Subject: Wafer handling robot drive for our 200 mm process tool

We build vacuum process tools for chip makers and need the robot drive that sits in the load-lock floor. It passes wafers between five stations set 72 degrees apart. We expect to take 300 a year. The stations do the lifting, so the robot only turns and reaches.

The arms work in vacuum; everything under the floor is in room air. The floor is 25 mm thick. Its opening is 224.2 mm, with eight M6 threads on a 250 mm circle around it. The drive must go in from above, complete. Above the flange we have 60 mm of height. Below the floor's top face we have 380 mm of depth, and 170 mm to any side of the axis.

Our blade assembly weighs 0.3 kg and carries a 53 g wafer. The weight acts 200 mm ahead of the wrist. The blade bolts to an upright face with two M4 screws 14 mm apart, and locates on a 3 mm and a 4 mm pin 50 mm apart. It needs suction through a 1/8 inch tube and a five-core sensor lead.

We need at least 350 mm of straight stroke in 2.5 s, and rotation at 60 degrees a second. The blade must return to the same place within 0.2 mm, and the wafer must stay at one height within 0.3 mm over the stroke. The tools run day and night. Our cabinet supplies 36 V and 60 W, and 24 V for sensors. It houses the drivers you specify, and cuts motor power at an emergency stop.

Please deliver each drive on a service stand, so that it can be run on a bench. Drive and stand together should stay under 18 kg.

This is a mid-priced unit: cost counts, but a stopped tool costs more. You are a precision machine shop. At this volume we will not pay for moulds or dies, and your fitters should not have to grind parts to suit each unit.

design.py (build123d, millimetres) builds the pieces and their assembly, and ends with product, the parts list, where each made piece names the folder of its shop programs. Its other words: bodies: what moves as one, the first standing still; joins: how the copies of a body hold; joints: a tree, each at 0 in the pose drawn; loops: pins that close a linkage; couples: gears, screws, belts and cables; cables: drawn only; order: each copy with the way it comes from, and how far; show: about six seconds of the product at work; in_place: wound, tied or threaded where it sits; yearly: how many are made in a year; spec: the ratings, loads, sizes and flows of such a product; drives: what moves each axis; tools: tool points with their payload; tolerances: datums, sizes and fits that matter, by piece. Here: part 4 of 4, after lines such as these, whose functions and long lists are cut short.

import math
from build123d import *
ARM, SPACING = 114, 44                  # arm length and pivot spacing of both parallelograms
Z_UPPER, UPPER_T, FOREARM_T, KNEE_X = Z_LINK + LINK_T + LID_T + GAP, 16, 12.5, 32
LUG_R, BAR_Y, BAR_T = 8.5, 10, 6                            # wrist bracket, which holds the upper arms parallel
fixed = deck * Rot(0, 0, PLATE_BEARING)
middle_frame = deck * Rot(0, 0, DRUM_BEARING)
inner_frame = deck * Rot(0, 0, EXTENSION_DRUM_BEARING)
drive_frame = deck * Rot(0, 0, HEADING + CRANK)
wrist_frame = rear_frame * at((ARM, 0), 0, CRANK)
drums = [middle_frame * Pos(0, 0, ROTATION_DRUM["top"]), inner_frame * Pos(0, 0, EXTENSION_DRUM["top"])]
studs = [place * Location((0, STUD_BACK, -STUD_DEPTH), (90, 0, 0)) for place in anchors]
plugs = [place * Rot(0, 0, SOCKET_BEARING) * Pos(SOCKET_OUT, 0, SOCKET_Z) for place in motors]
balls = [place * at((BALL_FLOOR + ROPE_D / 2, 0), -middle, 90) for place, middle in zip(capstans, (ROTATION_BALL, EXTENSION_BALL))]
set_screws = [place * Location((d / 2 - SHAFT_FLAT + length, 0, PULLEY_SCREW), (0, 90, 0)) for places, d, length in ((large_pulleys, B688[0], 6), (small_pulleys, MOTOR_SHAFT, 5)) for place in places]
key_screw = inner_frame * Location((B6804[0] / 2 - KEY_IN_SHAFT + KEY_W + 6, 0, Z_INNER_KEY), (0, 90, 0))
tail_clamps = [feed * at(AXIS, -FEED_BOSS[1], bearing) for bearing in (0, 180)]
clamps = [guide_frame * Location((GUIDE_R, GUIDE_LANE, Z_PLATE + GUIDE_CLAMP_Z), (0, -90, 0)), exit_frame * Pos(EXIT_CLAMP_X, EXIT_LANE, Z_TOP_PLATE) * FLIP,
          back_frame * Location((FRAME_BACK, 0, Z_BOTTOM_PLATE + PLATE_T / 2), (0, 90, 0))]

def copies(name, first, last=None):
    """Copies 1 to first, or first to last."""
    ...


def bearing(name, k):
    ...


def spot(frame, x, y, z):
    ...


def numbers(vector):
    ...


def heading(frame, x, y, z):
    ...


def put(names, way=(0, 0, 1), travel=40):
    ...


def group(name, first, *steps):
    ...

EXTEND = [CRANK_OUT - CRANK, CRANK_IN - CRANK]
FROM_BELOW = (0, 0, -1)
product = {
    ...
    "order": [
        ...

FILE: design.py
        # Each seal is stacked in its bore and charged there, before its shaft enters. A tube from below backs the lower inner ring while the shaft is pressed home.
        group("middle shaft", "Middle shaft-1", *[put(names, FROM_BELOW, 130) for names in (bearing("Rotation", 1), "Sleeve O-ring-1", "Seal sleeve-1")],
              *[put(names, travel=110) for names in ("Inner wave spring-1", bearing("Extension", 1), "@Inner pole 2", "Inner seal magnet-1", "@Inner pole 1", "Bearing spacer-1", "Shaft dowel-1")],
              {"put": copies("Inner seal fluid", 2), "in_place": "poured"}),
        group("inner shaft", "Inner shaft-1", put(bearing("Upper extension", 1)), put("Shaft dowel-2")),
        {"put": ["Seal housing-1"]}, put(copies("Stop pin", 2), FROM_BELOW), put(copies("Stop buffer", 2), FROM_BELOW), put("Switch dowel-1", FROM_BELOW), put("Home switch-1", FROM_BELOW),
        put("Switch bolt-1", travel=110), put("Switch nut-1", FROM_BELOW),
        *[put(names, travel=100) for names in ("Outer wave spring-1", bearing("Rotation", 2), "@Outer pole 2", "Outer seal magnet-1", "@Outer pole 1")],
        {"put": copies("Outer seal fluid", 2), "in_place": "poured"},
        put("@middle shaft", travel=140), put("Housing O-ring-1"), put("Flange-1"), put(copies("Housing screw", 6)), put("Chamber O-ring-1", FROM_BELOW, 110),
        put("@inner shaft", travel=250), put("Collar-1"), put("Collar ring-1"), put(copies("Collar screw", 6)), put(["Base dowel-1", "Bracket dowel-1"]),

        group("board", "Interconnect board-1", put(["Tool connector-1", *copies("Motor connector", 2), *copies("Switch connector", 2), "Blade connector-1"])),
        # A capstan's bearings are pressed on by their inner rings, and then slide into their seats.
        group("rotation capstan", "Rotation capstan-1", put(bearing("Capstan", 1)), put(bearing("Capstan", 2), FROM_BELOW)),
        group("extension capstan", "Extension capstan-1", put(bearing("Capstan", 3), FROM_BELOW), put(bearing("Capstan", 4))),
        group("capstan bracket", "Capstan bracket-1", put(copies("Frame dowel", 2)), put("@rotation capstan", travel=70)),
        group("guide post", "Guide post-1", *[put(names, heading(clamps[0], 0, 0, 1), 20) for names in ("Harness clamp-1", copies("Harness clamp screw", 2))]),
        group("rotation drive", "Fixed plate-1", put("@capstan bracket", FROM_BELOW), put(copies("Capstan bracket screw", 2)),
              put(["Stepper motor-1", "Stepper rotor-1"], FROM_BELOW), put(copies("Motor screw, thread lock", 4)), put(["Motor pulley-1", "Capstan pulley-1"]),
              put("Capstan set screw, thread lock-1", heading(set_screws[0], 0, 0, 1), 15), put("Motor set screw, thread lock-1", heading(set_screws[2], 0, 0, 1), 10), {"put": ["Toothed belt-1"], "in_place": "wound"},
              put("@guide post", FROM_BELOW), put("Guide post-2", FROM_BELOW), put(copies("Guide post screw", 4)), put("Suction fitting-1"), put(copies("Board spacer", 4)), put("@board"), put(copies("Board screw", 4))),
        put("@rotation drive", heading(fixed, 0, -1, 0), 230), put(copies("Plate screw", 4), FROM_BELOW),

        *[step for k, (axis, first) in enumerate((("Rotation", 1), ("Extension", 3)), 1) for step in (
            group(f"anchor {k}", f"Cable anchor-{k}", put(f"Cable stud-{k}", heading(studs[k - 1], 0, 0, 1), 35),
                  *[put(name, heading(studs[k - 1], 0, 0, -1), 30) for name in (f"Spring stop-{k}", f"Cable spring-{k}", f"Stud washer-{k}", *copies("Stud nut", first, first + 1))]),
            group(f"{axis} drum", f"{axis} drum-1", put(f"Stop pin-{4 + k}"), put(f"@anchor {k}", FROM_BELOW), put(copies("Anchor screw", first, first + 1)), put(f"Home flag-{k}"),
                  put(copies("Flag screw, thread lock", first, first + 1)), put(f"Cable nipple-{k}", heading(drums[k - 1], 0, -1, 0), 10),
                  *([put("Drum set screw, thread lock-1", heading(key_screw, 0, 0, 1), 10)] if axis == "Extension" else [])))],
        put("Drum key-1", heading(middle_frame, 1, 0, 0), 8), put("@Rotation drum", FROM_BELOW, 140), put("Rotation lock nut, thread lock-1", FROM_BELOW, 110),
        put("Cable ball-1", heading(balls[0], 0, -1, 0), 3.5), {"put": ["Rotation drive cable-1"], "in_place": "wound"}, put("Hanger-1", FROM_BELOW, 110), put(copies("Hanger screw", 6), FROM_BELOW),
        # The ribbon is laid through the gate, clamped under the top plate, and wound into the tray as that plate is lifted.
        put("Harness guide-1", FROM_BELOW, 100), put(copies("Guide screw, thread lock", 2), FROM_BELOW),
        group("top plate", "Top plate-1", put(copies("Stop pin", 3, 4), FROM_BELOW), put(copies("Stop buffer", 3, 4), FROM_BELOW), put("Home switch-2", FROM_BELOW),
              put(copies("Switch screw", 2), FROM_BELOW), put(copies("Frame dowel", 3, 4), FROM_BELOW), put(copies("Frame wall", 2), FROM_BELOW), put(copies("Upper wall screw", 4)),
              put("Harness tray-1"), put(copies("Tray screw, thread lock", 3)), put("Harness clamp-2", FROM_BELOW), put(copies("Harness clamp screw", 3, 4), FROM_BELOW),
              put(copies("Frame dowel", 5, 6), FROM_BELOW), put("@extension capstan", FROM_BELOW, 50)),
        put("@top plate", FROM_BELOW, 80), put(copies("Top plate screw", 6), FROM_BELOW, 60), put("Drum sleeve-1", FROM_BELOW, 150),
        put("Drum key-2", heading(inner_frame, 1, 0, 0), 8), put("@Extension drum", FROM_BELOW, 80), put("Extension lock nut, thread lock-1", FROM_BELOW, 50),
        group("bottom plate", "Bottom plate-1", put("Lead clip-1", FROM_BELOW), put("Clip screw-3", FROM_BELOW)),
        put("@bottom plate", FROM_BELOW), put(copies("Wall screw", 4), FROM_BELOW),
        put("Cable ball-2", heading(balls[1], 0, -1, 0), 10), {"put": ["Extension drive cable-1"], "in_place": "wound"},
        group("feedthrough", "Feedthrough-1", put("Feedthrough O-ring-1"), put("Feedthrough plug-1"), put("Tube ferrule-1")),
        put("@feedthrough", FROM_BELOW), put("Feedthrough nut-1", FROM_BELOW), put("Feedthrough plug-2", FROM_BELOW), put("Tube ferrule-2", FROM_BELOW),
        *[put(f"{name}-{k}", heading(tail_clamps[k - 1], 1, 0, 0), 20) for name in ("Tail clamp", "Tail clamp screw") for k in (1, 2)],
        *[put(names, heading(clamps[2], 0, 0, 1), 20) for names in ("Harness clamp-3", copies("Harness clamp screw", 5, 6))],
        put("Capstan pulley-2", FROM_BELOW), put("Capstan set screw, thread lock-2", heading(set_screws[1], 0, 0, 1), 15),
        group("extension motor", "Motor bracket-1", put(["Stepper motor-2", "Stepper rotor-2"], FROM_BELOW), put(copies("Motor screw, thread lock", 5, 8)), put("Motor pulley-2"),
              put("Motor set screw, thread lock-2", heading(set_screws[3], 0, 0, 1), 10)),
        put("@extension motor", FROM_BELOW), put(copies("Motor bracket screw", 2), travel=20), {"put": ["Toothed belt-2"], "in_place": "wound"},
        *[put(f"Motor plug-{k}", heading(plugs[k - 1], 1, 0, 0), 10) for k in (1, 2)],

        put("Base plate-1"), put(copies("Base screw", 3)),
        group("idler arm", "Idler arm-1", put([*bearing("Pivot", 1), *bearing("Pivot", 3)], FROM_BELOW), put(copies("Outer pivot spacer", 2)), put(copies("Pivot spacer", 2)),
              put([*bearing("Pivot", 2), *bearing("Pivot", 4)])),
        group("rear gear", "Rear gear shaft-1", put(copies("Gear dowel", 2), FROM_BELOW)),
        group("front gear", "Front gear shaft-1", put(copies("Gear dowel", 3, 4)), put(copies("Gear spring", 3)), put("Split gear-1")),
        group("lower linkage", "Elbow link-1", put([*bearing("Pivot", 7), *bearing("Pivot", 8)], FROM_BELOW), put("@rear gear"), put("@front gear"), put("Elbow lid-1"),
              put(copies("Lid screw", 2)), put(copies("Elbow shim", 2), FROM_BELOW), put("Drive arm-1", FROM_BELOW), put(copies("Gear screw", 4), FROM_BELOW), put("@idler arm", FROM_BELOW),
              put("Pivot cap-2", FROM_BELOW), put("Pivot cap screw-2", FROM_BELOW), put(copies("Tube clip", 2), heading(drive_frame, 0, 1, 0)), put(copies("Clip screw", 2), heading(drive_frame, 0, 1, 0))),
        put("@lower linkage"), put(copies("Hub screw", 4)), put("Idler bracket-1"), put("Idler pin-1"), put(["Idler pin screw-1", *copies("Long bracket screw", 2), *copies("Bracket screw", 2)], travel=50),
        group("front upper arm", "Front upper arm-1", put("Wrist pin-2", FROM_BELOW)), put("@front upper arm"), put(copies("Gear screw", 5, 8)),
        group("rear upper arm", "Rear upper arm-1", put("Wrist pin-1", FROM_BELOW), put(bearing("Pivot", 5), FROM_BELOW), put("Outer pivot spacer-3"), put("Pivot spacer-3"), put(bearing("Pivot", 6))),
        put("@rear upper arm"), put("Pivot cap-1"), put("Pivot cap screw-1"),
        group("wrist bracket", "Wrist bracket-1", put([*bearing("Wrist", 1), *bearing("Wrist", 3)], FROM_BELOW), put([*bearing("Wrist", 2), *bearing("Wrist", 4)])),
        put("@wrist bracket"), put(copies("Wrist cap", 2)), put(copies("Wrist pin screw", 2)), put(copies("Wrist cap screw", 4)),

        group("stand", "Cross rail-2", put(copies("Foot rail", 2), (0, -1, 0)), put(copies("Stand leg", 2)), put("Cross rail-1"), put(copies("Top rail", 2), (0, -1, 0)), put(copies("End cap", 4), (0, -1, 0))),
        {"put": ["@stand"], "path": [[0, 0, -2], [0, 260, 0]]}, put(copies("Stand bolt", 2), travel=45), put(copies("Stand sleeve", 2), FROM_BELOW, 30),
        put(copies("Stand washer", 2), FROM_BELOW, 20), put(copies("Stand nut", 2), FROM_BELOW, 20),
    ],
    "show": [{"move": {"rotation": turn, "extension": reach}, "seconds": seconds} for turn, reach, seconds in (
        (0, EXTEND[1], 1), (-72, EXTEND[1], 1.2), (-72, EXTEND[0], 2), (-72, EXTEND[1], 2), (0, EXTEND[1], 1.2), (0, 0, 1))],
    "spec": {"grams": 14000, "volts": 36, "watts": 60,
             "loads": [{"on": "Wrist bracket-1", "newtons": 3.5, "way": [0, 0, -1], "at": numbers(spot(wrist_frame, SPACING / 2 + 200, -BAR_Y - BAR_T, Z_UPPER + FOREARM_T / 2))}]},
}
